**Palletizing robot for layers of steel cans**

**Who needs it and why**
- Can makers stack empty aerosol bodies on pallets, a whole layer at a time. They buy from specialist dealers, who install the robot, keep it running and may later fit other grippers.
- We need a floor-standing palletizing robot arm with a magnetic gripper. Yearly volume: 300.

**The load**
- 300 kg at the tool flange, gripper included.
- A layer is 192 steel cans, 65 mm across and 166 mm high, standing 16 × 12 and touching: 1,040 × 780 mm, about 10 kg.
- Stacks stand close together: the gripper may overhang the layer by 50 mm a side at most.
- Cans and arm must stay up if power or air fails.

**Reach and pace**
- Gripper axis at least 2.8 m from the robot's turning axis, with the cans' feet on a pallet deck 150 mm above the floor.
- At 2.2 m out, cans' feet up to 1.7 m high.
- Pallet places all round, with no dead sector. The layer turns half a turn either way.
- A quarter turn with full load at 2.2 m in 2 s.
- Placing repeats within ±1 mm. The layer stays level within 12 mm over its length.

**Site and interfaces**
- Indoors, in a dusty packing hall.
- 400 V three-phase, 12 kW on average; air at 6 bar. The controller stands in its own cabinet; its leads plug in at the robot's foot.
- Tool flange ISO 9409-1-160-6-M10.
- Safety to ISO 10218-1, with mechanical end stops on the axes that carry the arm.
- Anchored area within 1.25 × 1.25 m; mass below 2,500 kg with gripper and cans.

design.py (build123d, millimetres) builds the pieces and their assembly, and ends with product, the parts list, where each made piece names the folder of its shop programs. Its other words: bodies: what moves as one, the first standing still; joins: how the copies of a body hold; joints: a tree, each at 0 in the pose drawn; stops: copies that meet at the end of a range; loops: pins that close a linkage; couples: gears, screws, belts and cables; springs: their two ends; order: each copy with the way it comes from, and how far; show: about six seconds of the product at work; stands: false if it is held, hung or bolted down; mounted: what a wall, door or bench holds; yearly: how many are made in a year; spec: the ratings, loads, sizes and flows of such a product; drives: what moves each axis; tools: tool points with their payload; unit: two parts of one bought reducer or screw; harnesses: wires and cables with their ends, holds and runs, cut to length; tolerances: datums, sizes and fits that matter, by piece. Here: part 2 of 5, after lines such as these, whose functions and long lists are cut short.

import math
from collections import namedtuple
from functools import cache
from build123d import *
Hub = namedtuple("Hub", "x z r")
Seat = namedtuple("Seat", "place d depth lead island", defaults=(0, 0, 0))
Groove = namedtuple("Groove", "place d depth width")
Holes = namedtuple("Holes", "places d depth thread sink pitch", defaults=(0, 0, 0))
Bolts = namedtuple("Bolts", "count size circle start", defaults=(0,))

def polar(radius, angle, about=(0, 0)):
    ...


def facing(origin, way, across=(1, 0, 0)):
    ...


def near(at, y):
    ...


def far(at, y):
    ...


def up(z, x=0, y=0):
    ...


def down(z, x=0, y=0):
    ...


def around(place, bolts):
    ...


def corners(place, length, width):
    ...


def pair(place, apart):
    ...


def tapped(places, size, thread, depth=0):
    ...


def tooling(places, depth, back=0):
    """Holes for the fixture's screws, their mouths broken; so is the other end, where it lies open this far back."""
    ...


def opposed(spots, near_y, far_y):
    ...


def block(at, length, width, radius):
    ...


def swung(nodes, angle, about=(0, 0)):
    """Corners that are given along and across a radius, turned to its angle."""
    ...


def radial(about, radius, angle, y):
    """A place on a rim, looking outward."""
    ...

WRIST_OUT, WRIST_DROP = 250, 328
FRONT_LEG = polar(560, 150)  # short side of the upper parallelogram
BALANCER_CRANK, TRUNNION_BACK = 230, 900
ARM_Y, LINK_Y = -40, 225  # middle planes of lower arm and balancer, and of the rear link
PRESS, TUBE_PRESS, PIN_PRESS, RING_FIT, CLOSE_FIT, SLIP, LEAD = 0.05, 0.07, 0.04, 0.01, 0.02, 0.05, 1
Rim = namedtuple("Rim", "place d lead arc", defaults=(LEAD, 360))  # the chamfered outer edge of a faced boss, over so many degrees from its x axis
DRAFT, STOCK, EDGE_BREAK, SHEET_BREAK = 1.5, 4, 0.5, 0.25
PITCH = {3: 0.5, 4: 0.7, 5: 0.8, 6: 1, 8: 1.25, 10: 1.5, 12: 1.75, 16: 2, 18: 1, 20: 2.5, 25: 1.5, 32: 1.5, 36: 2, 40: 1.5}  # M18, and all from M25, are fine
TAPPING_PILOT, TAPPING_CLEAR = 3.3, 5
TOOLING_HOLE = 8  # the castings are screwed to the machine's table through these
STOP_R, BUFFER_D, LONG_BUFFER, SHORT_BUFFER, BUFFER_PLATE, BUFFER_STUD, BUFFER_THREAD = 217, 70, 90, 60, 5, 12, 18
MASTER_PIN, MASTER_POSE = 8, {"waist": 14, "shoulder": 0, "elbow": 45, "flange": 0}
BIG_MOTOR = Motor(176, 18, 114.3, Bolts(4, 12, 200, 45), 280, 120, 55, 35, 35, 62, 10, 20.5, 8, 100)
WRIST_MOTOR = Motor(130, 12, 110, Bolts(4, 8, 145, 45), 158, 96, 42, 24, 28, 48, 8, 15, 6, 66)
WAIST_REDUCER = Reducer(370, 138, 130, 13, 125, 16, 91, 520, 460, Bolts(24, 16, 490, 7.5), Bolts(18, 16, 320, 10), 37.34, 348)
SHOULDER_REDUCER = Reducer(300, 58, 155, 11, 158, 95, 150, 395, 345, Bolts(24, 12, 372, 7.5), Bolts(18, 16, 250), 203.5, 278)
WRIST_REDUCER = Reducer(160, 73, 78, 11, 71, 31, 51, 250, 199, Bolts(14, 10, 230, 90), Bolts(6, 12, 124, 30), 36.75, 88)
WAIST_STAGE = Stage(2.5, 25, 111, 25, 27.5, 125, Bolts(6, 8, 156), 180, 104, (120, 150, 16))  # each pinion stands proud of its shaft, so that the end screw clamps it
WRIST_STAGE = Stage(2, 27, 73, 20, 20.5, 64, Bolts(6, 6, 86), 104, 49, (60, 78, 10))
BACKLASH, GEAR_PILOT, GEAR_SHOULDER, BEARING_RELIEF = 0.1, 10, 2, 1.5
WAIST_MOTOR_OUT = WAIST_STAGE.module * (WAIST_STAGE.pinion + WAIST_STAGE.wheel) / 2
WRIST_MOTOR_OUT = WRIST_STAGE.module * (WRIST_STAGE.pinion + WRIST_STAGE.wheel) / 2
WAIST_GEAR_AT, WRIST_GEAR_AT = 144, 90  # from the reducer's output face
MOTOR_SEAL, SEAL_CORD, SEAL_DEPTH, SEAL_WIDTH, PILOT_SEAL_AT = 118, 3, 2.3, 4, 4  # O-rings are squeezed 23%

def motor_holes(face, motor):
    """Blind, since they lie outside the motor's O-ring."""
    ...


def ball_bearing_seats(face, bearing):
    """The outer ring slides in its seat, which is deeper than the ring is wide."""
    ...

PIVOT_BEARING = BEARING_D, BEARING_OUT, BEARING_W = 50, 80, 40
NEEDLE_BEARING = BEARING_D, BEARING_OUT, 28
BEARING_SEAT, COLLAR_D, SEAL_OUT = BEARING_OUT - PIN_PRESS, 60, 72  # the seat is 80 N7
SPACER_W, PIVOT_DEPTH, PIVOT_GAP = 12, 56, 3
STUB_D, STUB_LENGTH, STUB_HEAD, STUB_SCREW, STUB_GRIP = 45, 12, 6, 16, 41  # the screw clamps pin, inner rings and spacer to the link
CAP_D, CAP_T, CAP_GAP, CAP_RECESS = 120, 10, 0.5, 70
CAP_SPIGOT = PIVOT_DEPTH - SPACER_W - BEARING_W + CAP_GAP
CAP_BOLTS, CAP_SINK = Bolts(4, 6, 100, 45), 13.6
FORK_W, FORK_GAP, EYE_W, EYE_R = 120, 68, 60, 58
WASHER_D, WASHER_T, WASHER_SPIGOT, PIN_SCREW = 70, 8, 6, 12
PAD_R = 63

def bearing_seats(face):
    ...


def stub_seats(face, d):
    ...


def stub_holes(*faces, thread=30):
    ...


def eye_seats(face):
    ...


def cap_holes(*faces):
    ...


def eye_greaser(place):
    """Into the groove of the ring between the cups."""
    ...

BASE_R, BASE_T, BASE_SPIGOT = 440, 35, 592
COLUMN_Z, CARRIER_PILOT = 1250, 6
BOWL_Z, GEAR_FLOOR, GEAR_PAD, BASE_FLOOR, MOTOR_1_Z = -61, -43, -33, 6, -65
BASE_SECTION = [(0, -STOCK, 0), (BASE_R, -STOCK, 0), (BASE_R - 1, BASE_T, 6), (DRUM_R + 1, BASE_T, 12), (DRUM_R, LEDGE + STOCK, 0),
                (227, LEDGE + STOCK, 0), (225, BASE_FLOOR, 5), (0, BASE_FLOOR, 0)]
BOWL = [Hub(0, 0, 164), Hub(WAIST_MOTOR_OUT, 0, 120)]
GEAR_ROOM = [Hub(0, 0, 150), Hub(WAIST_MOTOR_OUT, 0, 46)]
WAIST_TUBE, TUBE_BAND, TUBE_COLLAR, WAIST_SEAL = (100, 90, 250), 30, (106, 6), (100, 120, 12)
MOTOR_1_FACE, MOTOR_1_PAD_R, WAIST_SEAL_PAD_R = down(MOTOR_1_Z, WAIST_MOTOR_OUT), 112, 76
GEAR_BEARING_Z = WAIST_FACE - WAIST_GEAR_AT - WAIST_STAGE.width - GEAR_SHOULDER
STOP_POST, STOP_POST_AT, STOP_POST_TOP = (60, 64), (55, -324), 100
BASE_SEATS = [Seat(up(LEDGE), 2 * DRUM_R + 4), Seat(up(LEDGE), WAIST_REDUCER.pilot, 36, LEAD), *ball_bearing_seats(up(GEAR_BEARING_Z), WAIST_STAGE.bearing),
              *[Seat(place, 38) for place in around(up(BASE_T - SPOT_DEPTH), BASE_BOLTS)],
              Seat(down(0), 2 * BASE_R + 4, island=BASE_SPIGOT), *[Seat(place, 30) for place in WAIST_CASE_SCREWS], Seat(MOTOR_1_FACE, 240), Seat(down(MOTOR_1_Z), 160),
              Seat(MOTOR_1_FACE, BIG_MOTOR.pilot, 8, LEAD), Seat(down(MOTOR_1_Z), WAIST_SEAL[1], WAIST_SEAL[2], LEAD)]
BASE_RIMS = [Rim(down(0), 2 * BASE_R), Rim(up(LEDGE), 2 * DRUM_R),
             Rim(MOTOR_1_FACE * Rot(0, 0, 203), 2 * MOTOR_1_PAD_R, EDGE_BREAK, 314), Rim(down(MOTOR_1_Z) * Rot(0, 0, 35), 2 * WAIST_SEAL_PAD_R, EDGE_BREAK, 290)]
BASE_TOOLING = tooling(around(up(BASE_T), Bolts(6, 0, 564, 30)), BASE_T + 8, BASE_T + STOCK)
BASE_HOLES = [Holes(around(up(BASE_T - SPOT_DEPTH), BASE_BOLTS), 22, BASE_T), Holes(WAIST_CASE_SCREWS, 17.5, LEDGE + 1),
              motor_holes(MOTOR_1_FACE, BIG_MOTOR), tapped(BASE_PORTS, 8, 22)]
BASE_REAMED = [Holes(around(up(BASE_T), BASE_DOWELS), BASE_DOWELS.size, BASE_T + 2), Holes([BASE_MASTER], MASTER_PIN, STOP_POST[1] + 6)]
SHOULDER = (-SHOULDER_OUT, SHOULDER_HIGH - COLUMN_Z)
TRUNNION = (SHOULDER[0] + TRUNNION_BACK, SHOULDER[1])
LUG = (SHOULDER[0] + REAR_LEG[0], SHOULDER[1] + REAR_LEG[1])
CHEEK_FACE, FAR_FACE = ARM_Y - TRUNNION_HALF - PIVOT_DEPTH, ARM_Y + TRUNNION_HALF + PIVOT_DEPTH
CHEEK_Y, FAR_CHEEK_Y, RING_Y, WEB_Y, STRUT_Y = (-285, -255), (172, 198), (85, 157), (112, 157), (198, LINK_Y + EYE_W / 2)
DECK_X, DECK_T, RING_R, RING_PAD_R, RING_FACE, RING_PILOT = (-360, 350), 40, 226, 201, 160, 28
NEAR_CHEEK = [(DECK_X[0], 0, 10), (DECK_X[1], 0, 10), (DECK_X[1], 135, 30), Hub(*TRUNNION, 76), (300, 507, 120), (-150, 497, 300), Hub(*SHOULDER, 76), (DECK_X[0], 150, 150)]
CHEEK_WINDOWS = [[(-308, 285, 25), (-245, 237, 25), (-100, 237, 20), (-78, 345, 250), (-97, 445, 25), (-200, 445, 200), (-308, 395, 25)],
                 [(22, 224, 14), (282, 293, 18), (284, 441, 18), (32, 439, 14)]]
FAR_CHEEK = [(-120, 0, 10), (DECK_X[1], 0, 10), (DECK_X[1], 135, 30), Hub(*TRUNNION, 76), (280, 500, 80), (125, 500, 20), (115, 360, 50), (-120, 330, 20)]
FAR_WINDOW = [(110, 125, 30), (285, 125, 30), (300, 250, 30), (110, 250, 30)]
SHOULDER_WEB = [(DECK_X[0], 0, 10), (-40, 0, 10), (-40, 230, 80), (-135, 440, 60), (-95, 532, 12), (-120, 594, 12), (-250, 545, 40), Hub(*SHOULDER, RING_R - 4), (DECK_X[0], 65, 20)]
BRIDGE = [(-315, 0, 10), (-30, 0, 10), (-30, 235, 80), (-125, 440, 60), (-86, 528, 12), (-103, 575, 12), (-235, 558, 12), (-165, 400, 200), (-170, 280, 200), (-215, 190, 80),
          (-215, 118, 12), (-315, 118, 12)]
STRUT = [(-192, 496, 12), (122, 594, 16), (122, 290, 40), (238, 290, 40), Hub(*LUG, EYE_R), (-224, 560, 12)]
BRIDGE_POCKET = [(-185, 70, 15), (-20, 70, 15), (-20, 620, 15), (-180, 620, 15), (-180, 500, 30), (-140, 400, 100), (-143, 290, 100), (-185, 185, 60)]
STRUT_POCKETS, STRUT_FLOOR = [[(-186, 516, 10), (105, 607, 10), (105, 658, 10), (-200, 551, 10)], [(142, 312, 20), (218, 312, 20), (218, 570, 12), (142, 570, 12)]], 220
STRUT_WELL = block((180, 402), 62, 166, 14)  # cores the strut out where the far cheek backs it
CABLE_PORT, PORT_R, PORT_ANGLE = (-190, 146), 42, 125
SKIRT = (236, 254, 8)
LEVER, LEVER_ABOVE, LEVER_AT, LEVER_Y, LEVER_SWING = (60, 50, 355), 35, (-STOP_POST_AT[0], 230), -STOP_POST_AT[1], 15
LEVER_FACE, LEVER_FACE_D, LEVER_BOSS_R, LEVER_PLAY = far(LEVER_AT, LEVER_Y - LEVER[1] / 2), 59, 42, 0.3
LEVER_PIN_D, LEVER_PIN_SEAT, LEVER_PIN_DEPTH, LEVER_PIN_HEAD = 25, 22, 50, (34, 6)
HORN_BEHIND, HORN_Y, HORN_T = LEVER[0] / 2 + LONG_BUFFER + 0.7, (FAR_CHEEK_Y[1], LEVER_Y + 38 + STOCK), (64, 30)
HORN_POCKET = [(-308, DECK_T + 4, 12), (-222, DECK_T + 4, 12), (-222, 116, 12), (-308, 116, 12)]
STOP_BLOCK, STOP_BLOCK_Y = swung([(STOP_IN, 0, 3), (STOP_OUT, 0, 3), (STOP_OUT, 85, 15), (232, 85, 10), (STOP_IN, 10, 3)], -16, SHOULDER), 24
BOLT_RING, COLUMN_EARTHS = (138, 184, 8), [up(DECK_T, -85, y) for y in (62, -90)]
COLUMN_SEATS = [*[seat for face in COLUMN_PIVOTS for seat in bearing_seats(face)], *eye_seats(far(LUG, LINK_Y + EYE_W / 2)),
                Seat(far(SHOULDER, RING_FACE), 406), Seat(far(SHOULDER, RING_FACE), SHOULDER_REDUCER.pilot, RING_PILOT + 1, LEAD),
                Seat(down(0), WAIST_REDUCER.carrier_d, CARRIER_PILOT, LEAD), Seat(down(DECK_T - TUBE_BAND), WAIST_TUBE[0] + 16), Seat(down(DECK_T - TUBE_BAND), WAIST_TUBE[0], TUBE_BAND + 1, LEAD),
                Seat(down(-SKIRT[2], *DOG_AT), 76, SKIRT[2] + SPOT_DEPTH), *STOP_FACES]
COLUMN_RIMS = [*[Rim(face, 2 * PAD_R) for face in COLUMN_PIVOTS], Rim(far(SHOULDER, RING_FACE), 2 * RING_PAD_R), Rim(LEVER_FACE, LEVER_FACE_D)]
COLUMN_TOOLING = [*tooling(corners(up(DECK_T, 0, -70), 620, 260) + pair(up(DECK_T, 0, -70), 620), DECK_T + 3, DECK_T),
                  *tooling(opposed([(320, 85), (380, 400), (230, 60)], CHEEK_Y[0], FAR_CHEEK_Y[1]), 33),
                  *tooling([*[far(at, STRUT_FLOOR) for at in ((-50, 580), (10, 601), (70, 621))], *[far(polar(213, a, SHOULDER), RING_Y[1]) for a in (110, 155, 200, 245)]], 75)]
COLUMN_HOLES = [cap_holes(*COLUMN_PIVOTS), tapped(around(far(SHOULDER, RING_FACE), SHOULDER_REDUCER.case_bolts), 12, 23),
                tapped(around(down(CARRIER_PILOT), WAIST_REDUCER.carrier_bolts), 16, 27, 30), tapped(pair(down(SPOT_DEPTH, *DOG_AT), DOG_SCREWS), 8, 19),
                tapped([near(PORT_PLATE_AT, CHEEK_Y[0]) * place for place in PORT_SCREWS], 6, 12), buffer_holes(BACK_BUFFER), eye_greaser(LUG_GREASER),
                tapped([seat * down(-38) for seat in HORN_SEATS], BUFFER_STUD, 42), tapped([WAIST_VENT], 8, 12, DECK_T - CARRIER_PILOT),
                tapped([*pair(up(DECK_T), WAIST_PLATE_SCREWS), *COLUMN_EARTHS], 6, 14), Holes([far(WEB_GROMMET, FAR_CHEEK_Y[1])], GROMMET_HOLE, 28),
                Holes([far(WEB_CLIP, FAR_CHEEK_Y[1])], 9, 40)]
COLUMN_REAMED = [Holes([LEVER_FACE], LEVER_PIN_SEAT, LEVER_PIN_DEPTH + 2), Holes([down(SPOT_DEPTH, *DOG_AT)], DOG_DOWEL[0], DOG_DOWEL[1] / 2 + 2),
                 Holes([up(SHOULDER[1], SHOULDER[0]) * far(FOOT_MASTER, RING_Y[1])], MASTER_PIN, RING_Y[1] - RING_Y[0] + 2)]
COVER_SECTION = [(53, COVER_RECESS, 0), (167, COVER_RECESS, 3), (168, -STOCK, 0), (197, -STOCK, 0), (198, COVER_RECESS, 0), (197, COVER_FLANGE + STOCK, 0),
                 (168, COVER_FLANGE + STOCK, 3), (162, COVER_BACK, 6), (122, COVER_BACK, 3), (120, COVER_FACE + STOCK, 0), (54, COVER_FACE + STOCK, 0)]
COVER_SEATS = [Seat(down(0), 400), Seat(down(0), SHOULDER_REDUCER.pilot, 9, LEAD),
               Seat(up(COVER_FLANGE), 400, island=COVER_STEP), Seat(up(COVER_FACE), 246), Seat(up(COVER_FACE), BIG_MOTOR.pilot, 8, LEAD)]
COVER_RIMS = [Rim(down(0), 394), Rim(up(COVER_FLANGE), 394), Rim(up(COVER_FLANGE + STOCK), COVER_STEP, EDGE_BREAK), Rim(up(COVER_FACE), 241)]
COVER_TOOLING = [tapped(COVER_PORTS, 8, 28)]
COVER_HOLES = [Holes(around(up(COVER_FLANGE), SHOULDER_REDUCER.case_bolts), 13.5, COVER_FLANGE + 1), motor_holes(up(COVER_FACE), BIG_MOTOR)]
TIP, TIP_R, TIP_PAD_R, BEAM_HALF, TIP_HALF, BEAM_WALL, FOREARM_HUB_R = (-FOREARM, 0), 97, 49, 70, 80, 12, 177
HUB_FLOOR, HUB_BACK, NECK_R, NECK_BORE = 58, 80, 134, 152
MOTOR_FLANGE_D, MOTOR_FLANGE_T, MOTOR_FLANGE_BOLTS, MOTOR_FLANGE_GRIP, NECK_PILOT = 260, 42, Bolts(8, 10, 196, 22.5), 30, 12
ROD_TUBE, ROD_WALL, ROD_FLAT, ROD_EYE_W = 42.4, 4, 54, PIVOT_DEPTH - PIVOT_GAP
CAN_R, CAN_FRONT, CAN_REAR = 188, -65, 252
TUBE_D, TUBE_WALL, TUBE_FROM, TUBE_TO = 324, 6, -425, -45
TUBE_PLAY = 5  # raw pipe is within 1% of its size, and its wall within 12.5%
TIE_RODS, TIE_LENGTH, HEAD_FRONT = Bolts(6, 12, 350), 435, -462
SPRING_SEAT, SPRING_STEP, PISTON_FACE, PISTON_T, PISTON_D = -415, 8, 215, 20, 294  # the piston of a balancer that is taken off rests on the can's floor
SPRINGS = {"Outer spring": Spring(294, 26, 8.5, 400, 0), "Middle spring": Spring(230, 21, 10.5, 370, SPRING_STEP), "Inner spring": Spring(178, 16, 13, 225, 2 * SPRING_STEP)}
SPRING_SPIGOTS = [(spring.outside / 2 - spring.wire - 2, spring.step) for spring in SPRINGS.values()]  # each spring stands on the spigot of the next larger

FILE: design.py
GUIDE_FROM, GUIDE_TO, ROD_BUSH, ROD_WIPER = -456, -378, (50, 60, 30), (50, 60, 7)
SLEEVE_SEAT, SLEEVE_D, SLEEVE_BORE, SLEEVE_TO = 74, 80, 54, -170
HEAD_SECTION = [(0, GUIDE_FROM, 0), (50, GUIDE_FROM, 3), (52, -440, 8), (148, -440, 8), (156, HEAD_FRONT, 3), (CAN_R - 1, HEAD_FRONT, 2), (CAN_R, -440, 0),
                (CAN_R - 1, TUBE_FROM + STOCK, 0), (158, TUBE_FROM + STOCK, 0), (157, SPRING_SEAT, 0),
                *[corner for r, step in SPRING_SPIGOTS for corner in ((r, SPRING_SEAT + step, 2), (r - 1, SPRING_SEAT + step + SPRING_STEP, 2))],
                (51, SPRING_SEAT + len(SPRINGS) * SPRING_STEP, 3), (50, GUIDE_TO + STOCK, 0), (0, GUIDE_TO + STOCK, 0)]
HEAD_SEATS = [Seat(up(GUIDE_TO), 106), Seat(up(SPRING_SEAT), 2 * CAN_R + 4, SPRING_SEAT - TUBE_FROM, LEAD, TUBE_D - 2 * TUBE_WALL - TUBE_PLAY),
              Seat(up(GUIDE_TO), SLEEVE_SEAT, GUIDE_TO - GUIDE_FROM + 0.5, LEAD)]
HEAD_TOOLING = tooling(around(up(SPRING_SEAT), Bolts(4, 0, 266, 45)), 28, 25)
HEAD_HOLES = [Holes(around(down(HEAD_FRONT), TIE_RODS), 13.5, 39)]
ROD_D, ROD_SPIGOT, ROD_THREAD, ROD_THREAD_LENGTH, EYE_SHANK = 50, 40, 36, 45, 110
ROD_NUT, NUT_RECESS, PISTON_HUB = (55, 36), (80, 40), (120, 20)
EYE_LOCK, EYE_GREASER = up(32, EYE_SHANK - 22), up(EYE_R)
EYE_AT = BALANCER_CRANK - TRUNNION_BACK
BALANCER_EYE = [Hub(0, 0, EYE_R), (70, -32, 30), (EYE_SHANK, -32, 0), (EYE_SHANK, 32, 0), (70, 32, 30)]
EYE_SEATS = eye_seats(near((0, 0), -EYE_W / 2))[1:]
EYE_HOLES = [tapped([facing((EYE_SHANK, 0, 0), (1, 0, 0), (0, 1, 0))], ROD_THREAD, ROD_THREAD_LENGTH + 3, ROD_THREAD_LENGTH + 7)]
EYE_LOCK_HOLES = [tapped([EYE_LOCK], 8, 18), eye_greaser(EYE_GREASER)]

# ---------------------------------------------------------------- Wrist; its origin is on the pivot
WRIST_FACE, WRIST_CHEEK = TIP_HALF + PIVOT_DEPTH, (114, 132)
NEAR_INSIDE = -108  # the near cheek is thicker, since its bearing takes all of the head's side force
WRIST_SEAT, WRIST_UNDERSIDE, WRIST_FLOOR, WRIST_TOP, MOTOR_4_Z = -185, -176, -166, -100, -96
AXIS_4, MOTOR_4_X = -WRIST_OUT, -WRIST_OUT - WRIST_MOTOR_OUT
WRIST_KEEL = [(-455, -178, 55), (10, -178, 90), (88, -60, 120)]
WRIST_NEAR = [*WRIST_KEEL, Hub(0, 0, 74), (-190, -72, 150), (-455, -62, 40)]
WRIST_NEAR_WINDOWS = [[(-425, -130, 8), (-165, -130, 10), (-165, -84, 8), (-215, -97, 100), (-375, -92, 50)], [(-135, -128, 10), (-92, -122, 14), (-78, -80, 30), (-112, -38, 8), (-135, -60, 10)]]
WRIST_FAR = [*WRIST_KEEL, (80, 104, 90), Hub(*FRONT_LEG, 50), (-455, 40, 200)]
WRIST_FAR_WINDOW = [(-415, -110, 30), (-100, -110, 30), (-75, 112, 20), (-405, 246, 30), (-442, 185, 40), (-415, 60, 200)]
WRIST_RIB, WRIST_RIB_Y = [(-448, -125, 7), (-430, -125, 7), (-428, 52, 200), (-472, 277, 4), (-58, 121, 20), (-22, 45, 7), (-6, 52, 7), (-45, 136, 38), (-495, 309, 12), (-446, 50, 182)], 85
LIP_X, LIP_TOP, SILL_FROM = (-452, -442), -85, -200
WRIST_PAN = [(LIP_X[0], WRIST_UNDERSIDE, 54), (SILL_FROM, WRIST_UNDERSIDE, 0), (SILL_FROM, WRIST_FLOOR, 0), (LIP_X[1], WRIST_FLOOR, 44), (LIP_X[1], LIP_TOP, 4), (LIP_X[0], LIP_TOP, 4)]
# The pan's front lip sweeps up into the rib, which the front rod bends sideways; corners in y and z
LIP_KNEE = [(-10, LIP_TOP - 4, 0), (WRIST_CHEEK[0], LIP_TOP - 4, 0), (WRIST_CHEEK[0], 20, 0), (WRIST_RIB_Y + 4, 20, 20), (WRIST_RIB_Y - 6, LIP_TOP, 80), (0, LIP_TOP, 10)]
# Behind axis 4 the floor is a thick sill, coved into both cheeks, which takes the head's side force to the near bearing
SILL_TOP, SILL_END, SILL_COVE = -158, 6, 25
WRIST_SILL = [(SILL_FROM, WRIST_UNDERSIDE, 0), (9, WRIST_UNDERSIDE, 88), (50, -115, 0), (-90, -115, 0), (SILL_FROM, WRIST_FLOOR, 0)]
WRIST_RING_R, WRIST_RING_TOP, ROD_PAD_R, WRIST_SEAL_PAD_R = 129, -153, 41, 39
GEAR_CASE = [Hub(AXIS_4, 0, 94), (MOTOR_4_X - 68, 68, 14), (MOTOR_4_X - 68, -68, 14)]
WRIST_ROOM, WRIST_ROOM_Z, WRIST_PAD = [Hub(AXIS_4, 0, 82), Hub(MOTOR_4_X, 0, 50)], (-159, -114), -122
WRIST_TUBE, WRIST_SEAL = (45, 38, 180), (45, 58, 7)
MOTOR_4_FACE, MOTOR_4_PAD = up(MOTOR_4_Z, MOTOR_4_X), 126
WRIST_PORTS = [up(WRIST_TOP, AXIS_4 + 20, y) for y in (-60, 60)]
WRIST_CLIP = (-150, -66)
WRIST_BEARING_Z = WRIST_SEAT - WRIST_REDUCER.flange_to + WRIST_GEAR_AT + WRIST_STAGE.width + GEAR_SHOULDER
WRIST_TAB = [(-380, -76, 7), (-315, -76, 7), (-318, -44, 8), (-377, -44, 8)]
WRIST_LUGS, WRIST_LUG_OUT, WRIST_LUG_R, WRIST_LUG_TO, FLANGE_MASTER_Z = (214, 326), 160, 20, -256, -245  # the first carries the mastering hole of axis 4
WRIST_PIVOTS = [near((0, 0), -WRIST_FACE), far((0, 0), WRIST_FACE)]
WRIST_SEATS = [*[seat for face in WRIST_PIVOTS for seat in bearing_seats(face)], *stub_seats(far(FRONT_LEG, WRIST_FACE), 88),
               Seat(down(WRIST_SEAT, AXIS_4), 2 * WRIST_RING_R + 16), Seat(down(WRIST_SEAT, AXIS_4), WRIST_REDUCER.pilot, 22, LEAD), *ball_bearing_seats(down(WRIST_BEARING_Z, AXIS_4), WRIST_STAGE.bearing),
               Seat(up(MOTOR_4_Z, AXIS_4), 84), Seat(MOTOR_4_FACE, 176), Seat(MOTOR_4_FACE, WRIST_MOTOR.pilot, 7, LEAD), Seat(up(MOTOR_4_Z, AXIS_4), WRIST_SEAL[1], WRIST_SEAL[2], LEAD)]
WRIST_RIMS = [*[Rim(face, 2 * PAD_R) for face in WRIST_PIVOTS], Rim(far(FRONT_LEG, WRIST_FACE), 2 * ROD_PAD_R), Rim(down(WRIST_SEAT, AXIS_4), 2 * WRIST_RING_R),
              Rim(up(MOTOR_4_Z, AXIS_4) * Rot(0, 0, 208), 2 * WRIST_SEAL_PAD_R, EDGE_BREAK, 304)]
WRIST_TOOLING = [*tooling([up(WRIST_FLOOR, -348, -97)], 13, WRIST_FLOOR - WRIST_UNDERSIDE),
                 *tooling([up(SILL_TOP, *at) for at in ((-100, -70), (-100, 70), (-50, 70))], 21, SILL_TOP - WRIST_UNDERSIDE),
                 *tooling(opposed([(55, -62), (-427, -140)], -WRIST_CHEEK[1], WRIST_CHEEK[1]), 26),  # clear of the cheeks' roots
                 *tooling([far(at, WRIST_CHEEK[1]) for at in ((-494, 205), (-483, 170), (15, 100), (45, 80))], 20, WRIST_CHEEK[1] - WRIST_CHEEK[0])]
WRIST_HOLES = [cap_holes(*WRIST_PIVOTS), tapped(around(down(WRIST_SEAT, AXIS_4), WRIST_REDUCER.case_bolts), 10, 22, 25), motor_holes(MOTOR_4_FACE, WRIST_MOTOR),
               tapped(WRIST_PORTS, 8, 17), stub_holes(far(FRONT_LEG, WRIST_FACE), thread=48), Holes([near(WRIST_CLIP, -WRIST_CHEEK[1])], 9, 26)]
WRIST_REAMED = [Holes([up(FLANGE_MASTER_Z, AXIS_4) * Rot(0, 0, WRIST_LUGS[0]) * radial((0, 0), WRIST_LUG_OUT + WRIST_LUG_R, 0, 0)], MASTER_PIN, 2 * WRIST_LUG_R + 2)]
FLANGE_D, FLANGE_STEP, FLANGE_PILOT, FLANGE_GRIP, TUBE_SEAT, TOOL_RECESS = 212, 34, 4, 32, 36, 10
FLANGE_H = WRIST_DROP + WRIST_SEAT - WRIST_REDUCER.flange_to
TOOL_BOLTS, TOOL_RIM, TOOL_PILOT, TOOL_DOWEL = Bolts(6, 10, 160), 200, 100, 10  # ISO 9409-1-160-6-M10
TOOL_DOWEL_AT = polar(TOOL_BOLTS.circle / 2, 90)
FLANGE_SEATS = [Seat(place, 20, FLANGE_H - FLANGE_GRIP) for place in around(down(0), WRIST_REDUCER.carrier_bolts)]
FLANGE_TOOLING = [Holes(around(down(0), Bolts(3, 0, 124)), TOOLING_HOLE, FLANGE_H + 1)]
FLANGE_HOLES = [Holes(around(down(0), WRIST_REDUCER.carrier_bolts), 13.5, FLANGE_H + 1), tapped(around(down(0), TOOL_BOLTS), 10, 23)]
FLANGE_DOWEL = [Holes([down(0, *TOOL_DOWEL_AT)], TOOL_DOWEL, 14)]
FLANGE_MASTER = [Holes([up(WRIST_DROP + FLANGE_MASTER_Z) * Rot(0, 0, WRIST_LUGS[0] - MASTER_POSE["flange"]) * radial((0, 0), FLANGE_D / 2, 0, 0)], MASTER_PIN, 16)]

# ---------------------------------------------------------------- Head; its origin is on the flange's face
ADAPTER, ADAPTER_H, ADAPTER_TOP_T, ADAPTER_SIDE_T, ADAPTER_POST, ADAPTER_BRACE = 290, 444, 15, 5, 48, 42
ADAPTER_FOOT, ADAPTER_FOOT_T, ADAPTER_INSET = 370, 10, 6
ADAPTER_SIDE = (ADAPTER - 2 * ADAPTER_INSET - ADAPTER_SIDE_T, ADAPTER_H - ADAPTER_TOP_T - ADAPTER_FOOT_T)
ADAPTER_SCREWS = corners(up(0), 334, 200) + corners(up(0), 200, 334)
HEAD, GUARD_TOP, GUARD_BOTTOM, PAN_BOTTOM, SHEET_T, PAN_T = (1080, 840), -360, -756, -836, 1.5, 2
GUARD_LIP, GUARD_SCREW_Z, GUARD_SCREW_IN = 30, (-420, -700), 19
HEAD_DECK, HEAD_DECK_T = (440, 470), 10
BEAM, BEAM_T, BEAM_R, BEAM_Y, CROSS_X = (40, 60), 2, 4, 210, 345
BEAM_Z = -ADAPTER_H - HEAD_DECK_T - BEAM[1] / 2
TAB, TAB_T, TAB_ABOVE, TAB_HOLES = (60, 210), 8, 40, (-111, -151)
LONG_BEAM, CROSS_BEAM = HEAD[0] - 4 * SHEET_T - 2 * TAB_T, HEAD[1] - 2 * SHEET_T - 2 * TAB_T
STRAP, STRAP_T, STRAP_TOP, STRAP_SLOT = (42, 150), 4, -632, (17, 10)  # the slots set the pan against the magnets
CYLINDER, CYLINDER_H, CYLINDER_BORE, CYLINDER_ROD, CYLINDER_SCREWS, STROKE = 180, 140, 160, 40, 140, 38
MAGNET, MAGNET_T, MAGNET_GAP = (1060, 820), 28, 0.5
MAGNET_TOP = PAN_BOTTOM + PAN_T + MAGNET_GAP + MAGNET_T
CARRIER, CARRIER_T, CARRIER_WINDOW, CARRIER_WINDOWS = (460, 380), 10, (130, 250), pair(up(0), 260)
CARRIER_SCREWS = corners(up(0), 426, 200) + corners(up(0), 90, 140)
# Four posts between deck and pan guide the magnet just above its own height, and back the pan's floor while it strips the cans
GUIDE_D, GUIDE_LENGTH, GUIDE_PLAY, GUIDE_BUSH, GUIDES = 25, -ADAPTER_H - HEAD_DECK_T - PAN_BOTTOM - PAN_T, 0.4, 32, corners(up(0), 400, 320)
GUIDE_SCREW, PAN_STUD = 12, (6, 15)
CARRIER_SEATS = [Seat(place * up(CARRIER_T), GUIDE_BUSH, CARRIER_T + 0.5, LEAD) for place in GUIDES]
CARRIER_TOOLING = [Holes(corners(up(CARRIER_T), 260, 320), TOOLING_HOLE, CARRIER_T + 1)]
SENSOR_AT, SENSOR_THREAD, SENSOR_H, SIGHT_HOLE = (32, 108), 18, 40, 24
CAN_D, CAN_H, CANS, CAN_ROWS, LIFT_OFF = 65, 166, 16, 12, 350
ADAPTER_BAND, ADAPTER_OPENING = 12, 254
ADAPTER_BORE, ADAPTER_SEATS = 80, [Seat(up(ADAPTER_TOP_T), TOOL_PILOT, 8.5, LEAD)]
ADAPTER_TOOLING = [Holes(corners(up(ADAPTER_TOP_T), 220, 220), TOOLING_HOLE, ADAPTER_TOP_T + 1)]
ADAPTER_HOLES = [Holes(around(up(ADAPTER_TOP_T), TOOL_BOLTS), 11, ADAPTER_TOP_T + 1)]
ADAPTER_DOWEL = [Holes([up(ADAPTER_TOP_T, *TOOL_DOWEL_AT)], TOOL_DOWEL + 0.1, 9)]
DECK_HOLES = [tapped([place * up(HEAD_DECK_T) for place in ADAPTER_SCREWS], 10, HEAD_DECK_T + 3), tapped([up(HEAD_DECK_T, *SENSOR_AT)], SENSOR_THREAD, HEAD_DECK_T + 3)]
TAB_THREADS = [tapped([up(TAB_T, 0, z) for z in TAB_HOLES], 8, TAB_T + 3)]
CROSS_Z, GUARD_MIDDLE = BEAM_Z - BEAM[1], (GUARD_TOP + GUARD_BOTTOM) / 2
CORNER_SCREWS = [facing((hand * HEAD[0] / 2, z - GUARD_MIDDLE, GUARD_SCREW_IN), (hand, 0, 0), (0, 1, 0)) for hand in (-1, 1) for z in GUARD_SCREW_Z]
LONG_GUARD_FOLDS = (HEAD[0], GUARD_TOP - GUARD_BOTTOM, SHEET_T, (GUARD_LIP, GUARD_LIP, GUARD_LIP, 0))
LONG_GUARD_HOLES = [Holes(CORNER_SCREWS, TAPPING_CLEAR, SHEET_T), Holes([place for z in TAB_HOLES for place in pair(up(SHEET_T, 0, CROSS_Z + z - GUARD_MIDDLE), 2 * CROSS_X)], 11, SHEET_T)]
SHORT_GUARD_FOLDS = (HEAD[1] - 8, GUARD_TOP - GUARD_BOTTOM - 2 * SHEET_T, SHEET_T, (0, GUARD_LIP, 0, 0))
SHORT_GUARD_HOLES = [Holes([place for z in GUARD_SCREW_Z for place in pair(up(SHEET_T, 0, z - GUARD_MIDDLE + SHEET_T), HEAD[1] - 2 * GUARD_SCREW_IN)], TAPPING_PILOT, SHEET_T),
                     Holes([place for z in TAB_HOLES for place in pair(up(SHEET_T, 0, BEAM_Z + z - GUARD_MIDDLE + SHEET_T), 2 * BEAM_Y)], 10, SHEET_T)]
PAN_FOLDS = (*HEAD, PAN_T, (GUARD_BOTTOM - PAN_BOTTOM - 1,) * 4)
PAN_HOLES = [Holes([up(PAN_T, *SENSOR_AT)], SIGHT_HOLE, PAN_T), Holes([place * up(PAN_T) for place in GUIDES], PAN_STUD[0], PAN_T)]
PISTON_LOW, PISTON_HIGH, ROD_TIP, VALVE_H = 36, 76, MAGNET_TOP + CARRIER_T + ADAPTER_H, 24
VALVE_SCREWS = [Pos(-60, 15), Pos(55, -62)]
CYLINDER_HOLES = [tapped(corners(down(0), CYLINDER_SCREWS, CYLINDER_SCREWS), 16, 28), tapped([up(CYLINDER_H) * place for place in VALVE_SCREWS], 6, 14)]
ROD_TIP_HOLES = [tapped([down(ROD_TIP)], 20, 34)]
MAGNET_HOLES = [tapped([place * up(MAGNET_T) for place in CARRIER_SCREWS], 10, 18)]
VALVE_PORTS = [up(VALVE_H + 12, x, y) for x, y in ((-11, 0), (11, 0), (52, 10))]  # air, tool cable, sensor

# ---------------------------------------------------------------- Turned pieces: corners (radius, height, chamfer), anticlockwise


def ring(outside, bore, length, chamfer=0.5):
    return [(bore / 2, 0, chamfer), (outside / 2, 0, chamfer), (outside / 2, length, chamfer), (bore / 2, length, chamfer)]


STUB_TOP = SPACER_W + BEARING_W
STUB_PIN = [(9, -STUB_LENGTH, 0.5), ((STUB_D - CLOSE_FIT) / 2, -STUB_LENGTH, LEAD), ((STUB_D - CLOSE_FIT) / 2, 1, 0), ((BEARING_D + RING_FIT) / 2, 1, LEAD),
            ((BEARING_D + RING_FIT) / 2, STUB_TOP, 0), (COLLAR_D / 2, STUB_TOP, 0.5), (COLLAR_D / 2, STUB_TOP + STUB_HEAD, LEAD),
            (13, STUB_TOP + STUB_HEAD, 0.5), (13, STUB_GRIP, 0), (9, STUB_GRIP, 0)]
STUB_PIN_HOLES = [tapped(pair(up(STUB_TOP + STUB_HEAD), 38), 6, 12)]  # for a puller
LEVER_PIN_TOP = LEVER[1] + 1
LEVER_PIN = [(0, -LEVER_PIN_DEPTH, 0), ((LEVER_PIN_SEAT + PRESS) / 2, -LEVER_PIN_DEPTH, LEAD), ((LEVER_PIN_SEAT + PRESS) / 2, 0, 0), ((LEVER_PIN_D - LEVER_PLAY) / 2, 0, 0),
             ((LEVER_PIN_D - LEVER_PLAY) / 2, LEVER_PIN_TOP, 0), (LEVER_PIN_HEAD[0] / 2, LEVER_PIN_TOP, 0.5), (LEVER_PIN_HEAD[0] / 2, LEVER_PIN_TOP + LEVER_PIN_HEAD[1], LEAD),
             (0, LEVER_PIN_TOP + LEVER_PIN_HEAD[1], 0)]
PIVOT_SPACER = ring(COLLAR_D, BEARING_D + 0.1, SPACER_W)
DISTANCE_RING = ring(BEARING_OUT - 2 * SLIP, CAP_RECESS, BEARING_W - NEEDLE_BEARING[2])
PIVOT_CAP = [(0, 4, 0), (CAP_RECESS / 2, 4, 0), (CAP_RECESS / 2, -CAP_SPIGOT, 0.5), (BEARING_OUT / 2 - SLIP, -CAP_SPIGOT, 0.5), (BEARING_OUT / 2 - SLIP, 0, 0),
             (CAP_D / 2, 0, 0.5), (CAP_D / 2, CAP_T, 2), (0, CAP_T, 0)]
FORK_PIN_END = FORK_W / 2 - WASHER_SPIGOT - 1
FORK_PIN = [(0, -FORK_W / 2, 0), ((COLLAR_D + PRESS) / 2, -FORK_W / 2, LEAD), ((COLLAR_D + PRESS) / 2, -BEARING_W / 2, LEAD), ((BEARING_D + RING_FIT) / 2, -BEARING_W / 2, 0),
            ((BEARING_D + RING_FIT) / 2, FORK_PIN_END, LEAD), (0, FORK_PIN_END, 0)]
FORK_PIN_HOLES = [tapped([up(FORK_PIN_END)], PIN_SCREW, 24)]
SLEEVE_LENGTH = (FORK_W - BEARING_W) / 2 + 0.5
FORK_SLEEVE = ring(COLLAR_D - SLIP, BEARING_D + SLIP, SLEEVE_LENGTH)
PIN_WASHER = [(7, -WASHER_SPIGOT, 0.5), (BEARING_D / 2 - 0.5, -WASHER_SPIGOT, 0.5), (BEARING_D / 2 - 0.5, 0, 0), (WASHER_D / 2, 0, LEAD), (WASHER_D / 2, WASHER_T, LEAD), (7, WASHER_T, 0.3)]
WAIST_CABLE_TUBE = [(WAIST_TUBE[1] / 2, 0, 1.5), ((WAIST_TUBE[0] + TUBE_PRESS) / 2, 0, 1.5), ((WAIST_TUBE[0] + TUBE_PRESS) / 2, TUBE_BAND, 0), (TUBE_COLLAR[0] / 2, TUBE_BAND, 0.5),
                    (TUBE_COLLAR[0] / 2, TUBE_BAND + TUBE_COLLAR[1], 0.5), (WAIST_TUBE[0] / 2, TUBE_BAND + TUBE_COLLAR[1], 0), (WAIST_TUBE[0] / 2, WAIST_TUBE[2], 1.5), (WAIST_TUBE[1] / 2, WAIST_TUBE[2], 1.5)]
FRONT_BUSH = GUIDE_FROM + ROD_WIPER[2] + 1
GUIDE_SLEEVE = [(ROD_BUSH[1] / 2, GUIDE_FROM, 0.5), ((SLEEVE_SEAT + TUBE_PRESS) / 2, GUIDE_FROM, LEAD), ((SLEEVE_SEAT + TUBE_PRESS) / 2, GUIDE_TO, 0), (SLEEVE_D / 2, GUIDE_TO, 0.5), (SLEEVE_D / 2, SLEEVE_TO, LEAD),
                (ROD_BUSH[1] / 2, SLEEVE_TO, 0.5), (ROD_BUSH[1] / 2, SLEEVE_TO - ROD_BUSH[2], 0), (SLEEVE_BORE / 2, SLEEVE_TO - ROD_BUSH[2], 0),
                (SLEEVE_BORE / 2, FRONT_BUSH + ROD_BUSH[2], 0), (ROD_BUSH[1] / 2, FRONT_BUSH + ROD_BUSH[2], 0)]
WRIST_CABLE_TUBE = ring(WRIST_TUBE[0] + TUBE_PRESS, *WRIST_TUBE[1:], LEAD)
MOTOR_FLANGE = [(40, -NECK_PILOT, 0.5), ((NECK_BORE - SLIP) / 2, -NECK_PILOT, LEAD), ((NECK_BORE - SLIP) / 2, 0, 0), (MOTOR_FLANGE_D / 2, 0, 0.5), (MOTOR_FLANGE_D / 2, MOTOR_FLANGE_T, 2),
                (BIG_MOTOR.pilot / 2, MOTOR_FLANGE_T, LEAD), (BIG_MOTOR.pilot / 2, MOTOR_FLANGE_T - 8, 0), (40, MOTOR_FLANGE_T - 8, 0.5)]
ROD_EYE = [(SEAL_OUT / 2, -ROD_EYE_W, 0), (CAP_D / 2, -ROD_EYE_W, LEAD), (CAP_D / 2, 0, LEAD), (BEARING_SEAT / 2, 0, LEAD),
           (BEARING_SEAT / 2, SPACER_W - PIVOT_DEPTH, 0), (SEAL_OUT / 2, SPACER_W - PIVOT_DEPTH, 0)]
TOOL_FLANGE = [(WRIST_TUBE[1] / 2, TOOL_RECESS, 3), (TOOL_PILOT / 2, TOOL_RECESS, 0), (TOOL_PILOT / 2, 0, LEAD), (TOOL_RIM / 2, 0, LEAD), (TOOL_RIM / 2, FLANGE_STEP, 0), (FLANGE_D / 2, FLANGE_STEP, LEAD),
               (FLANGE_D / 2, FLANGE_H + FLANGE_PILOT, 2), (WRIST_REDUCER.carrier_d / 2, FLANGE_H + FLANGE_PILOT, LEAD), (WRIST_REDUCER.carrier_d / 2, FLANGE_H, 0),
               (WRIST_TUBE[0] / 2, FLANGE_H, LEAD), (WRIST_TUBE[0] / 2, FLANGE_H - TUBE_SEAT, 0), (WRIST_TUBE[1] / 2, FLANGE_H - TUBE_SEAT, 0)]
CENTRING_RING = ring(TOOL_PILOT - SLIP, 70, 18, LEAD)
PISTON_FROM, ROD_FROM, NUT_SEAT = PISTON_FACE - len(SPRINGS) * SPRING_STEP - PISTON_HUB[1], EYE_AT + EYE_SHANK, PISTON_FACE + PISTON_T - NUT_RECESS[1]
PISTON = [(ROD_SPIGOT / 2, PISTON_FROM, LEAD), (PISTON_HUB[0] / 2, PISTON_FROM, 2), (PISTON_HUB[0] / 2, PISTON_FROM + PISTON_HUB[1], 0),
          *[corner for r, step in SPRING_SPIGOTS[::-1] for corner in ((r, PISTON_FACE - step - SPRING_STEP, 2), (r, PISTON_FACE - step, 0))],
          (PISTON_D / 2, PISTON_FACE, LEAD), (PISTON_D / 2, PISTON_FACE + PISTON_T, LEAD),
          (NUT_RECESS[0] / 2, PISTON_FACE + PISTON_T, LEAD), (NUT_RECESS[0] / 2, NUT_SEAT, 0), (ROD_SPIGOT / 2, NUT_SEAT, 0.5)]
ROD_END, ROD_RELIEF = NUT_SEAT + ROD_NUT[1] + 4, (33, 6)  # DIN 76 relief
ROD_FLATS = [Seat(radial((0, ROD_FROM + 24), 23, angle, 0), 32) for angle in (0, 180)]  # for the 46 mm spanner that tightens the eye against its shoulder
ROD_NECK = NUT_SEAT - ROD_RELIEF[1] - 2
BALANCER_ROD = [(0, ROD_FROM - ROD_THREAD_LENGTH, 0), (ROD_THREAD / 2, ROD_FROM - ROD_THREAD_LENGTH, 2), (ROD_THREAD / 2, ROD_FROM, 0), (ROD_D / 2, ROD_FROM, LEAD),
                (ROD_D / 2, PISTON_FROM, LEAD), ((ROD_SPIGOT - SLIP) / 2, PISTON_FROM, 0), ((ROD_SPIGOT - SLIP) / 2, ROD_NECK, 0.5),
                (ROD_THREAD / 2, ROD_NECK, 0), (ROD_THREAD / 2, ROD_END, 2), (0, ROD_END, 0)]
GUIDE_ROD = [(0, 0, 0), (GUIDE_D / 2, 0, 0.5), (GUIDE_D / 2, GUIDE_LENGTH, LEAD), (0, GUIDE_LENGTH, 0)]
GUIDE_HOLES = [tapped([down(0)], PAN_STUD[0], PAN_STUD[1]), tapped([up(GUIDE_LENGTH)], GUIDE_SCREW, 24)]
CAP_HOLES = [Holes(around(up(CAP_T), CAP_BOLTS), 6.6, CAP_T + 1, sink=CAP_SINK), tapped([up(CAP_T)], 8, 9, 11)]
ROD_EYE_HOLES = [cap_holes(up(0))]
GUIDE_BUSH_SECTION = [((GUIDE_D + GUIDE_PLAY) / 2, -21, 0.5), ((GUIDE_BUSH + PIN_PRESS) / 2, -21, 0.5), ((GUIDE_BUSH + PIN_PRESS) / 2, 0, 0), (20, 0, 0), (20, 4, 0),
                      ((GUIDE_D + GUIDE_PLAY) / 2, 4, 0.5)]


# ================================================================ Sketches and features that many pieces share


def side(y):
    return Plane.XZ.offset(-y)


def level(z):
    return Plane.XY.offset(z)


def outline(nodes, grow=0):
    """The sketch of an outline of corners and hubs, grown outward."""
    centres = [Vector(node[0], node[1]) for node in nodes]
    radii = [node.r if isinstance(node, Hub) else 0 for node in nodes]
    with BuildSketch() as sketch:
        if len(nodes) == 1:
            with Locations(centres[0]):
                Circle(radii[0] + grow)
        else:
            normals, arcs = [], []
            for k in range(len(nodes)):
                run = centres[(k + 1) % len(nodes)] - centres[k]
                lean = max(-1, min(1, round((radii[k] - radii[(k + 1) % len(nodes)]) / run.length, 12)))
                normals.append(run.normalized().rotate(Axis.Z, -math.degrees(math.acos(lean))))
            for k, node in enumerate(nodes):
                before, after, centre, radius = normals[k - 1], normals[k], centres[k], radii[k]
                if not isinstance(node, Hub):
                    radius = math.copysign(node[2], before.cross(after).Z)
                    centre -= (before + after) * (radius / (1 + before.dot(after)))
                arcs.append((centre + before * (radius + grow), centre + after * (radius + grow), before.rotate(Axis.Z, 90)))
            with BuildLine():
                for k, (start, end, heading) in enumerate(arcs):
                    if (start - arcs[k - 1][1]).length > 1e-4:
                        Line(arcs[k - 1][1], start)
                    if (end - start).length > 1e-4:
                        TangentArc(start, end, tangent=heading)
            make_face()
    return sketch.sketch


def drafted(nodes, start, end, parting=None, edge=0, hollow=False, plane=side, draft=DRAFT):
    """A cast body between two levels, widest at its parting (its start, if none is given), with its free edges rounded.
    A hollow is narrowest there, and is rounded at its floor."""
    parting = start if parting is None else parting
    levels = sorted({start, end, parting})
    slope = math.tan(math.radians(draft)) * (1 if hollow else -1)
    with BuildPart() as body:
        for low, high in zip(levels, levels[1:]):
            loft([plane(at) * outline(nodes, slope * abs(at - parting)) for at in (low, high)], ruled=True)
        if edge:
            rims = [parting] if hollow else [at for at in (start, end) if at != parting]
            fillet([e for e in body.edges() for at in rims if abs(plane(at).to_local_coords(e @ 0.5).Z) < 1e-4], edge)
    return body.part


def cored(nodes, start, end, edge=0, plane=side):
    """A body or room that a core forms: straight walls, both rims rounded."""
    with BuildPart() as body:
        extrude(plane((start + end) / 2) * outline(nodes), amount=abs(end - start) / 2, both=True)
        if edge:
            fillet([e for e in body.edges() for at in (start, end) if abs(plane(at).to_local_coords(e @ 0.5).Z) < 1e-4], edge)
    return body.part


def boss(at, radius, start, end, edge=0):
    return drafted([Hub(*at, radius)], start, end, edge=edge)


def chamfered(profile):
    """The points of a turned profile, with its chamfers."""
    points = []
    for k, (radius, height, size) in enumerate(profile):
        corner = Vector(radius, height)
        ways = [(Vector(*other[:2]) - corner).normalized() for other in (profile[k - 1], profile[(k + 1) % len(profile)])]
        points += [corner + way * size for way in ways] if size else [corner]
    return [(point.X, point.Y) for point in points]


def section(profile):
    """The sketch of a turned profile, to be revolved about z."""
    with BuildSketch(Plane.XZ) as sketch:
        Polygon(*chamfered(profile), align=None)
    return sketch.sketch

def turned(*points, arc=360):
    with BuildPart() as body:
        revolve(section([(*point, 0) for point in points]), Axis.Z, arc)
    return body.part


def pilot_groove(pilot, middle):
    """The groove of an O-ring that seals in a bore."""
    return turned(*[(r, middle + z - SEAL_WIDTH / 2) for r, z, _ in ring(pilot + 2, pilot - 2 * SEAL_DEPTH, SEAL_WIDTH)])


def face_groove(bore):
    """The groove of an O-ring that seals on a face."""
    return turned(*[(r, z) for r, z, _ in ring(bore + 2 * SEAL_WIDTH - 1, bore - 1, SEAL_DEPTH)])


def seat_cutters(seats):
    """What the mill takes out for faces, bores, spigots, grooves and rims."""
    cutters = []
    for seat in seats:
        if isinstance(seat, Groove):
            points = [(0, -seat.depth), (seat.d / 2, -seat.depth), (seat.d / 2, seat.width - seat.depth), (0, seat.width - seat.depth)]
        elif isinstance(seat, Rim):
            points = [(seat.d / 2 + out * seat.lead, over * seat.lead) for out, over in ((-2, 1), (1, -2), (1, 1))]
        else:
            inner, outer, over = seat.island / 2, seat.d / 2, STOCK + 2
            inside, outside = [(inner, over)], [(outer, over)]
            if seat.lead and seat.island:
                inside = [(inner - seat.lead - 0.5, 0.5), (inner, -seat.lead)]
            elif seat.lead:
                inside, outside = [(0, 0)], [(outer, -seat.lead), (outer + seat.lead, 0)]
            points = [(inner, -seat.depth), (outer, -seat.depth), *outside, *inside]
        cutters.append(seat.place * turned(*points, arc=seat.arc if isinstance(seat, Rim) else 360))
    return cutters


def hole_cutters(patterns):
    """Drilled holes with their points; threads at the major diameter."""
    cutters = []
    for holes in patterns:
        radius = holes.d / 2
        drill = radius - (holes.pitch or PITCH[holes.d]) / 2 if holes.thread else radius
        points = [(0, -holes.depth - 0.6 * drill), (drill, -holes.depth)]
        points += [(drill, -holes.thread), (radius, -holes.thread)] if holes.thread else []
        points += [(radius, radius - holes.sink / 2), (holes.sink / 2 + 1, 1)] if holes.sink else [(radius, 1)]
        cutter = turned(*points, (0, 1))
        cutters += [place * cutter for place in holes.places]
    return cutters


def machine(casting, seats, holes):
    """In the open part: the casting less its cored rooms, then its seats one by one, then its holes."""
    body, rooms = casting
    add(body)
    for cutter in [*rooms, *seat_cutters(seats)]:
        add(cutter, mode=Mode.SUBTRACT)
    add(hole_cutters(holes), mode=Mode.SUBTRACT)


def folded(length, width, thick, walls, broken=0):
    """A sheet with its underside on z = 0 and walls bent up toward +x, +y, -x and -y; outside sizes, inner radius one thickness, cut edges broken by so much."""
    reach = [(length, width)[k % 2] / 2 - (2 * thick if wall else 0) for k, wall in enumerate(walls)]
    with BuildPart() as sheet:
        with Locations((-reach[2], -reach[3])):
            Box(reach[0] + reach[2], reach[1] + reach[3], thick, align=Align.MIN)
        for k, wall in sorted(enumerate(walls), key=lambda item: item[1]):
            outward = Axis((0, 0, 0), (*polar(1, 90 * k), 0))
            if broken and not wall:
                chamfer(sheet.faces().sort_by(outward)[-1].edges().filter_by(Plane.XY), broken)
            if wall:
                left, right = (reach[n] - (thick if walls[n] else 0) for n in ((k + 1) % 4, k - 1))
                with BuildSketch(Plane.XZ.rotated((0, 0, 90 * k)).offset(-left)):
                    with Locations((reach[k], 2 * thick)):
                        Circle(2 * thick)
                        Circle(thick, mode=Mode.SUBTRACT)
                        Rectangle(2 * thick, 2 * thick, align=(Align.MIN, Align.MAX), mode=Mode.INTERSECT)
                    with Locations((reach[k] + thick, 2 * thick)):
                        Rectangle(thick, wall - 2 * thick, align=Align.MIN)
                flange = extrude(amount=left + right, mode=Mode.PRIVATE)
                if broken:
                    root = flange.faces().sort_by(outward)[0]
                    cut = [edge for face in flange.faces().filter_by(GeomType.PLANE) if abs(face.normal_at().dot(outward.direction)) < 0.5 for edge in face.edges()]
                    flange = flange.solid().chamfer(broken, None, [edge for edge in cut if cut.count(edge) == 1 and edge not in root.edges()])
                add(flange)
    return sheet.part


def box_section(width, height, wall, radius):
    with BuildSketch() as sketch:
        RectangleRounded(width, height, radius)
        RectangleRounded(width - 2 * wall, height - 2 * wall, radius - wall, mode=Mode.SUBTRACT)
    return sketch.sketch


def gear_outline(module, teeth):
    """Involute spur teeth of 20 degrees, one of them on +x."""
    pitch, pressure = module * teeth / 2, math.radians(20)
    base, root, tip = pitch * math.cos(pressure), pitch - 1.25 * module, pitch + module

    def half(radius):
        roll = math.acos(min(1, base / radius))
        return math.degrees((math.pi * module / 2 - BACKLASH) / (2 * pitch) + math.tan(pressure) - pressure - math.tan(roll) + roll)

    flank = [max(base, root), pitch, tip]
    with BuildLine() as tooth:
        for hand in (-1, 1):
            ThreePointArc(*[polar(r, hand * half(r)) for r in flank])
            if base > root:
                Line(polar(root, hand * half(root)), polar(base, hand * half(base)))
        ThreePointArc(*[polar(tip, hand * half(tip)) for hand in (-1, 0, 1)])
        ThreePointArc(polar(root, half(root)), polar(root, 180 / teeth), polar(root, 360 / teeth - half(root)))
    with BuildSketch() as sketch:
        make_face([edge.rotate(Axis.Z, k * 360 / teeth) for k in range(teeth) for edge in tooth.edges()])
    return sketch.sketch


def keyed_bore(motor):
    """A bore with its keyway to DIN 6885."""
    with BuildSketch() as sketch:
        Circle(motor.shaft / 2)
        Rectangle(motor.key_top + 0.3, motor.key, align=(Align.MIN, Align.CENTER))
    return sketch.sketch


STANDING = (Align.CENTER, Align.CENTER, Align.MIN)
HANGING = (Align.CENTER, Align.CENTER, Align.MAX)


# ================================================================ Castings: each as cast (its body and its cored rooms), then machined


def base_casting():
    with BuildPart() as body:
        revolve(Plane.XZ * outline(BASE_SECTION), Axis.Z)
        add(drafted(BOWL, -STOCK, BOWL_Z, edge=5, plane=level))
        add(drafted([Hub(0, 0, WAIST_SEAL_PAD_R)], BOWL_Z, MOTOR_1_Z - STOCK, plane=level))
        add(drafted([Hub(WAIST_MOTOR_OUT, 0, MOTOR_1_PAD_R)], BOWL_Z, MOTOR_1_Z - STOCK, plane=level))
        add(drafted(block(STOP_POST_AT, *STOP_POST, 10), BASE_T, STOP_POST_TOP, edge=5, plane=level))
    with BuildPart() as room:
        add(drafted(GEAR_ROOM, GEAR_FLOOR, BASE_FLOOR + 1, edge=6, hollow=True, plane=level))
        add(drafted([Hub(0, 0, WAIST_STAGE.bearing[1] / 2 + 12)], GEAR_FLOOR, GEAR_BEARING_Z + STOCK, plane=level), mode=Mode.SUBTRACT)
        add(cored([Hub(0, 0, WAIST_STAGE.bearing[1] / 2 - STOCK)], GEAR_FLOOR, 0, plane=level))
        with Locations((0, 0, GEAR_PAD), (WAIST_MOTOR_OUT, 0, GEAR_PAD)):
            Cylinder(53, 42, align=HANGING)
        with Locations(*around(up(GEAR_PAD, WAIST_MOTOR_OUT), BIG_MOTOR.bolts)):
            Cylinder(15, 20, align=HANGING, mode=Mode.SUBTRACT)
    return body.part, [room.part]


def make_base():
    with BuildPart() as base:
        machine(base_casting(), BASE_SEATS + BASE_RIMS, BASE_TOOLING + BASE_HOLES + BASE_REAMED)
    return base.part


def column_casting():
    with BuildPart() as body:
        # Near cheek, with its windows and the cable port
        add(drafted(NEAR_CHEEK, CHEEK_Y[1], CHEEK_Y[0], edge=8))
        for window in CHEEK_WINDOWS:
            add(drafted(window, CHEEK_Y[1], CHEEK_Y[0], hollow=True), mode=Mode.SUBTRACT)
        fillet([edge for wire in body.faces().sort_by(Axis.Y)[0].inner_wires() for edge in wire.edges()], 6)
        add(drafted([Hub(*CABLE_PORT, PORT_R)], CHEEK_Y[1], CHEEK_Y[0], hollow=True), mode=Mode.SUBTRACT)
        # Deck, coved into both cheeks
        deck = [(CHEEK_Y[1], 0, 0), (FAR_CHEEK_Y[0], 0, 0), (FAR_CHEEK_Y[0], DECK_T, 0), (CHEEK_Y[1] + 6, DECK_T, 20), (CHEEK_Y[1], DECK_T + 22, 0)]
        cove = [(FAR_CHEEK_Y[0] - 25, 0, 0), (FAR_CHEEK_Y[0], 0, 0), (FAR_CHEEK_Y[0], DECK_T + 22, 0), (FAR_CHEEK_Y[0] - 6, DECK_T, 20), (FAR_CHEEK_Y[0] - 25, DECK_T, 0)]
        for profile, start in ((deck, DECK_X[0] + 10), (cove, FAR_CHEEK[0][0])):
            extrude(Plane.YZ.offset(start) * outline(profile), amount=DECK_X[1] - 10 - start)
        inner, outer, height = BOLT_RING  # keeps the threads for reducer 1 blind
        add(turned((inner - height, DECK_T - 1), (outer + height, DECK_T - 1), (outer, DECK_T + height), (inner, DECK_T + height)))
        with BuildSketch():
            Circle(SKIRT[1])
            Circle(SKIRT[0], mode=Mode.SUBTRACT)
            split(bisect_by=side(FAR_CHEEK_Y[0]))
        extrude(amount=-SKIRT[2])
        # Far side: the ring of reducer 2 on its web, the trunnion cheek, and the braced lug of the rear link
        add(cored(SHOULDER_WEB, *WEB_Y))
        add(boss(SHOULDER, RING_R, RING_Y[1], RING_Y[0], edge=8))
        add(boss(SHOULDER, RING_PAD_R, RING_Y[1], RING_FACE + STOCK))
        add(cored(BRIDGE, WEB_Y[1] - 17, FAR_CHEEK_Y[1]))
        add(cored(BRIDGE_POCKET, WEB_Y[0] - 10, RING_FACE, edge=8), mode=Mode.SUBTRACT)
        add(cored(HORN_POCKET, WEB_Y[0] - 10, WEB_Y[1] - 3, edge=8), mode=Mode.SUBTRACT)
        add(cored(FAR_CHEEK, *FAR_CHEEK_Y))
        add(cored(FAR_WINDOW, *FAR_CHEEK_Y), mode=Mode.SUBTRACT)
        add(drafted(STRUT, *STRUT_Y, edge=8))
        for pocket in STRUT_POCKETS:
            add(drafted(pocket, STRUT_FLOOR, STRUT_Y[1], edge=6, hollow=True, draft=4), mode=Mode.SUBTRACT)
        add(drafted(STRUT_WELL, STRUT_Y[0], STRUT_FLOOR, edge=6, hollow=True, draft=2), mode=Mode.SUBTRACT)
        add(boss(LUG, EYE_R - 11, STRUT_Y[1], LINK_Y + EYE_W / 2 + STOCK))
        # Stops: the block of axis 2, and the lever's boss and two horns of axis 1
        add(cored(STOP_BLOCK, STOP_BLOCK_Y, RING_Y[1]))
        add(drafted([Hub(*LEVER_AT, LEVER_BOSS_R)], FAR_CHEEK_Y[1], LEVER_FACE.position.Y + STOCK, draft=7))
        for hand in (1, -1):
            horn = []
            for y, thick in zip(HORN_Y, HORN_T):
                lean = (y - LEVER_Y) * math.tan(math.radians(DRAFT))
                horn.append(side(y) * outline(swung(block((STOP_R, -hand * (HORN_BEHIND + lean + thick / 2)), BUFFER_D + 4 - 2 * lean, thick, 4), 270 - hand * LEVER_SWING, LEVER_AT)))
            loft(horn, ruled=True)
        # Cast holes, and reliefs beside the seats of both reducers
        add(cored([Hub(*SHOULDER, SHOULDER_REDUCER.pilot / 2 - STOCK)], RING_Y[0], RING_FACE + STOCK), mode=Mode.SUBTRACT)
        add(cored([Hub(*SHOULDER, SHOULDER_REDUCER.pilot / 2 + 3)], RING_Y[0], RING_FACE - RING_PILOT), mode=Mode.SUBTRACT)
        add(cored([Hub(0, 0, WAIST_TUBE[0] / 2 - STOCK)], 0, DECK_T, plane=level), mode=Mode.SUBTRACT)
        add(cored([Hub(0, 0, WAIST_REDUCER.carrier_bolts.circle / 2 - 20)], 0, CARRIER_PILOT + 2, plane=level), mode=Mode.SUBTRACT)
        # Bearing bosses
        for at, (inner, outer), face in ((SHOULDER, CHEEK_Y[::-1], CHEEK_FACE), (TRUNNION, CHEEK_Y[::-1], CHEEK_FACE), (TRUNNION, FAR_CHEEK_Y, FAR_FACE)):
            pivot_boss(at, inner, outer, face)
    return body.part, []


def pivot_boss(at, inner, outer, face):
    """In the open part: the boss of a capped bearing on a cheek, with its cast hole."""
    way = math.copysign(1, outer - inner)
    back, top = face - way * ROD_EYE_W, face + way * STOCK
    add(boss(at, PAD_R - 3, inner, back, edge=6))
    add(boss(at, PAD_R, outer, top))
    add(drafted([Hub(*at, SEAL_OUT / 2 - STOCK)], back, top, hollow=True), mode=Mode.SUBTRACT)


def make_column():
    with BuildPart() as column:
        machine(column_casting(), COLUMN_SEATS + COLUMN_RIMS, COLUMN_TOOLING + COLUMN_HOLES + COLUMN_REAMED)
    return column.part


def shoulder_cover_casting():
    with BuildPart() as body:
        revolve(Plane.XZ * outline(COVER_SECTION), Axis.Z)
    return body.part, []


def make_shoulder_cover():
    with BuildPart() as cover:
        machine(shoulder_cover_casting(), COVER_SEATS + COVER_RIMS, COVER_TOOLING + COVER_HOLES)
    return cover.part
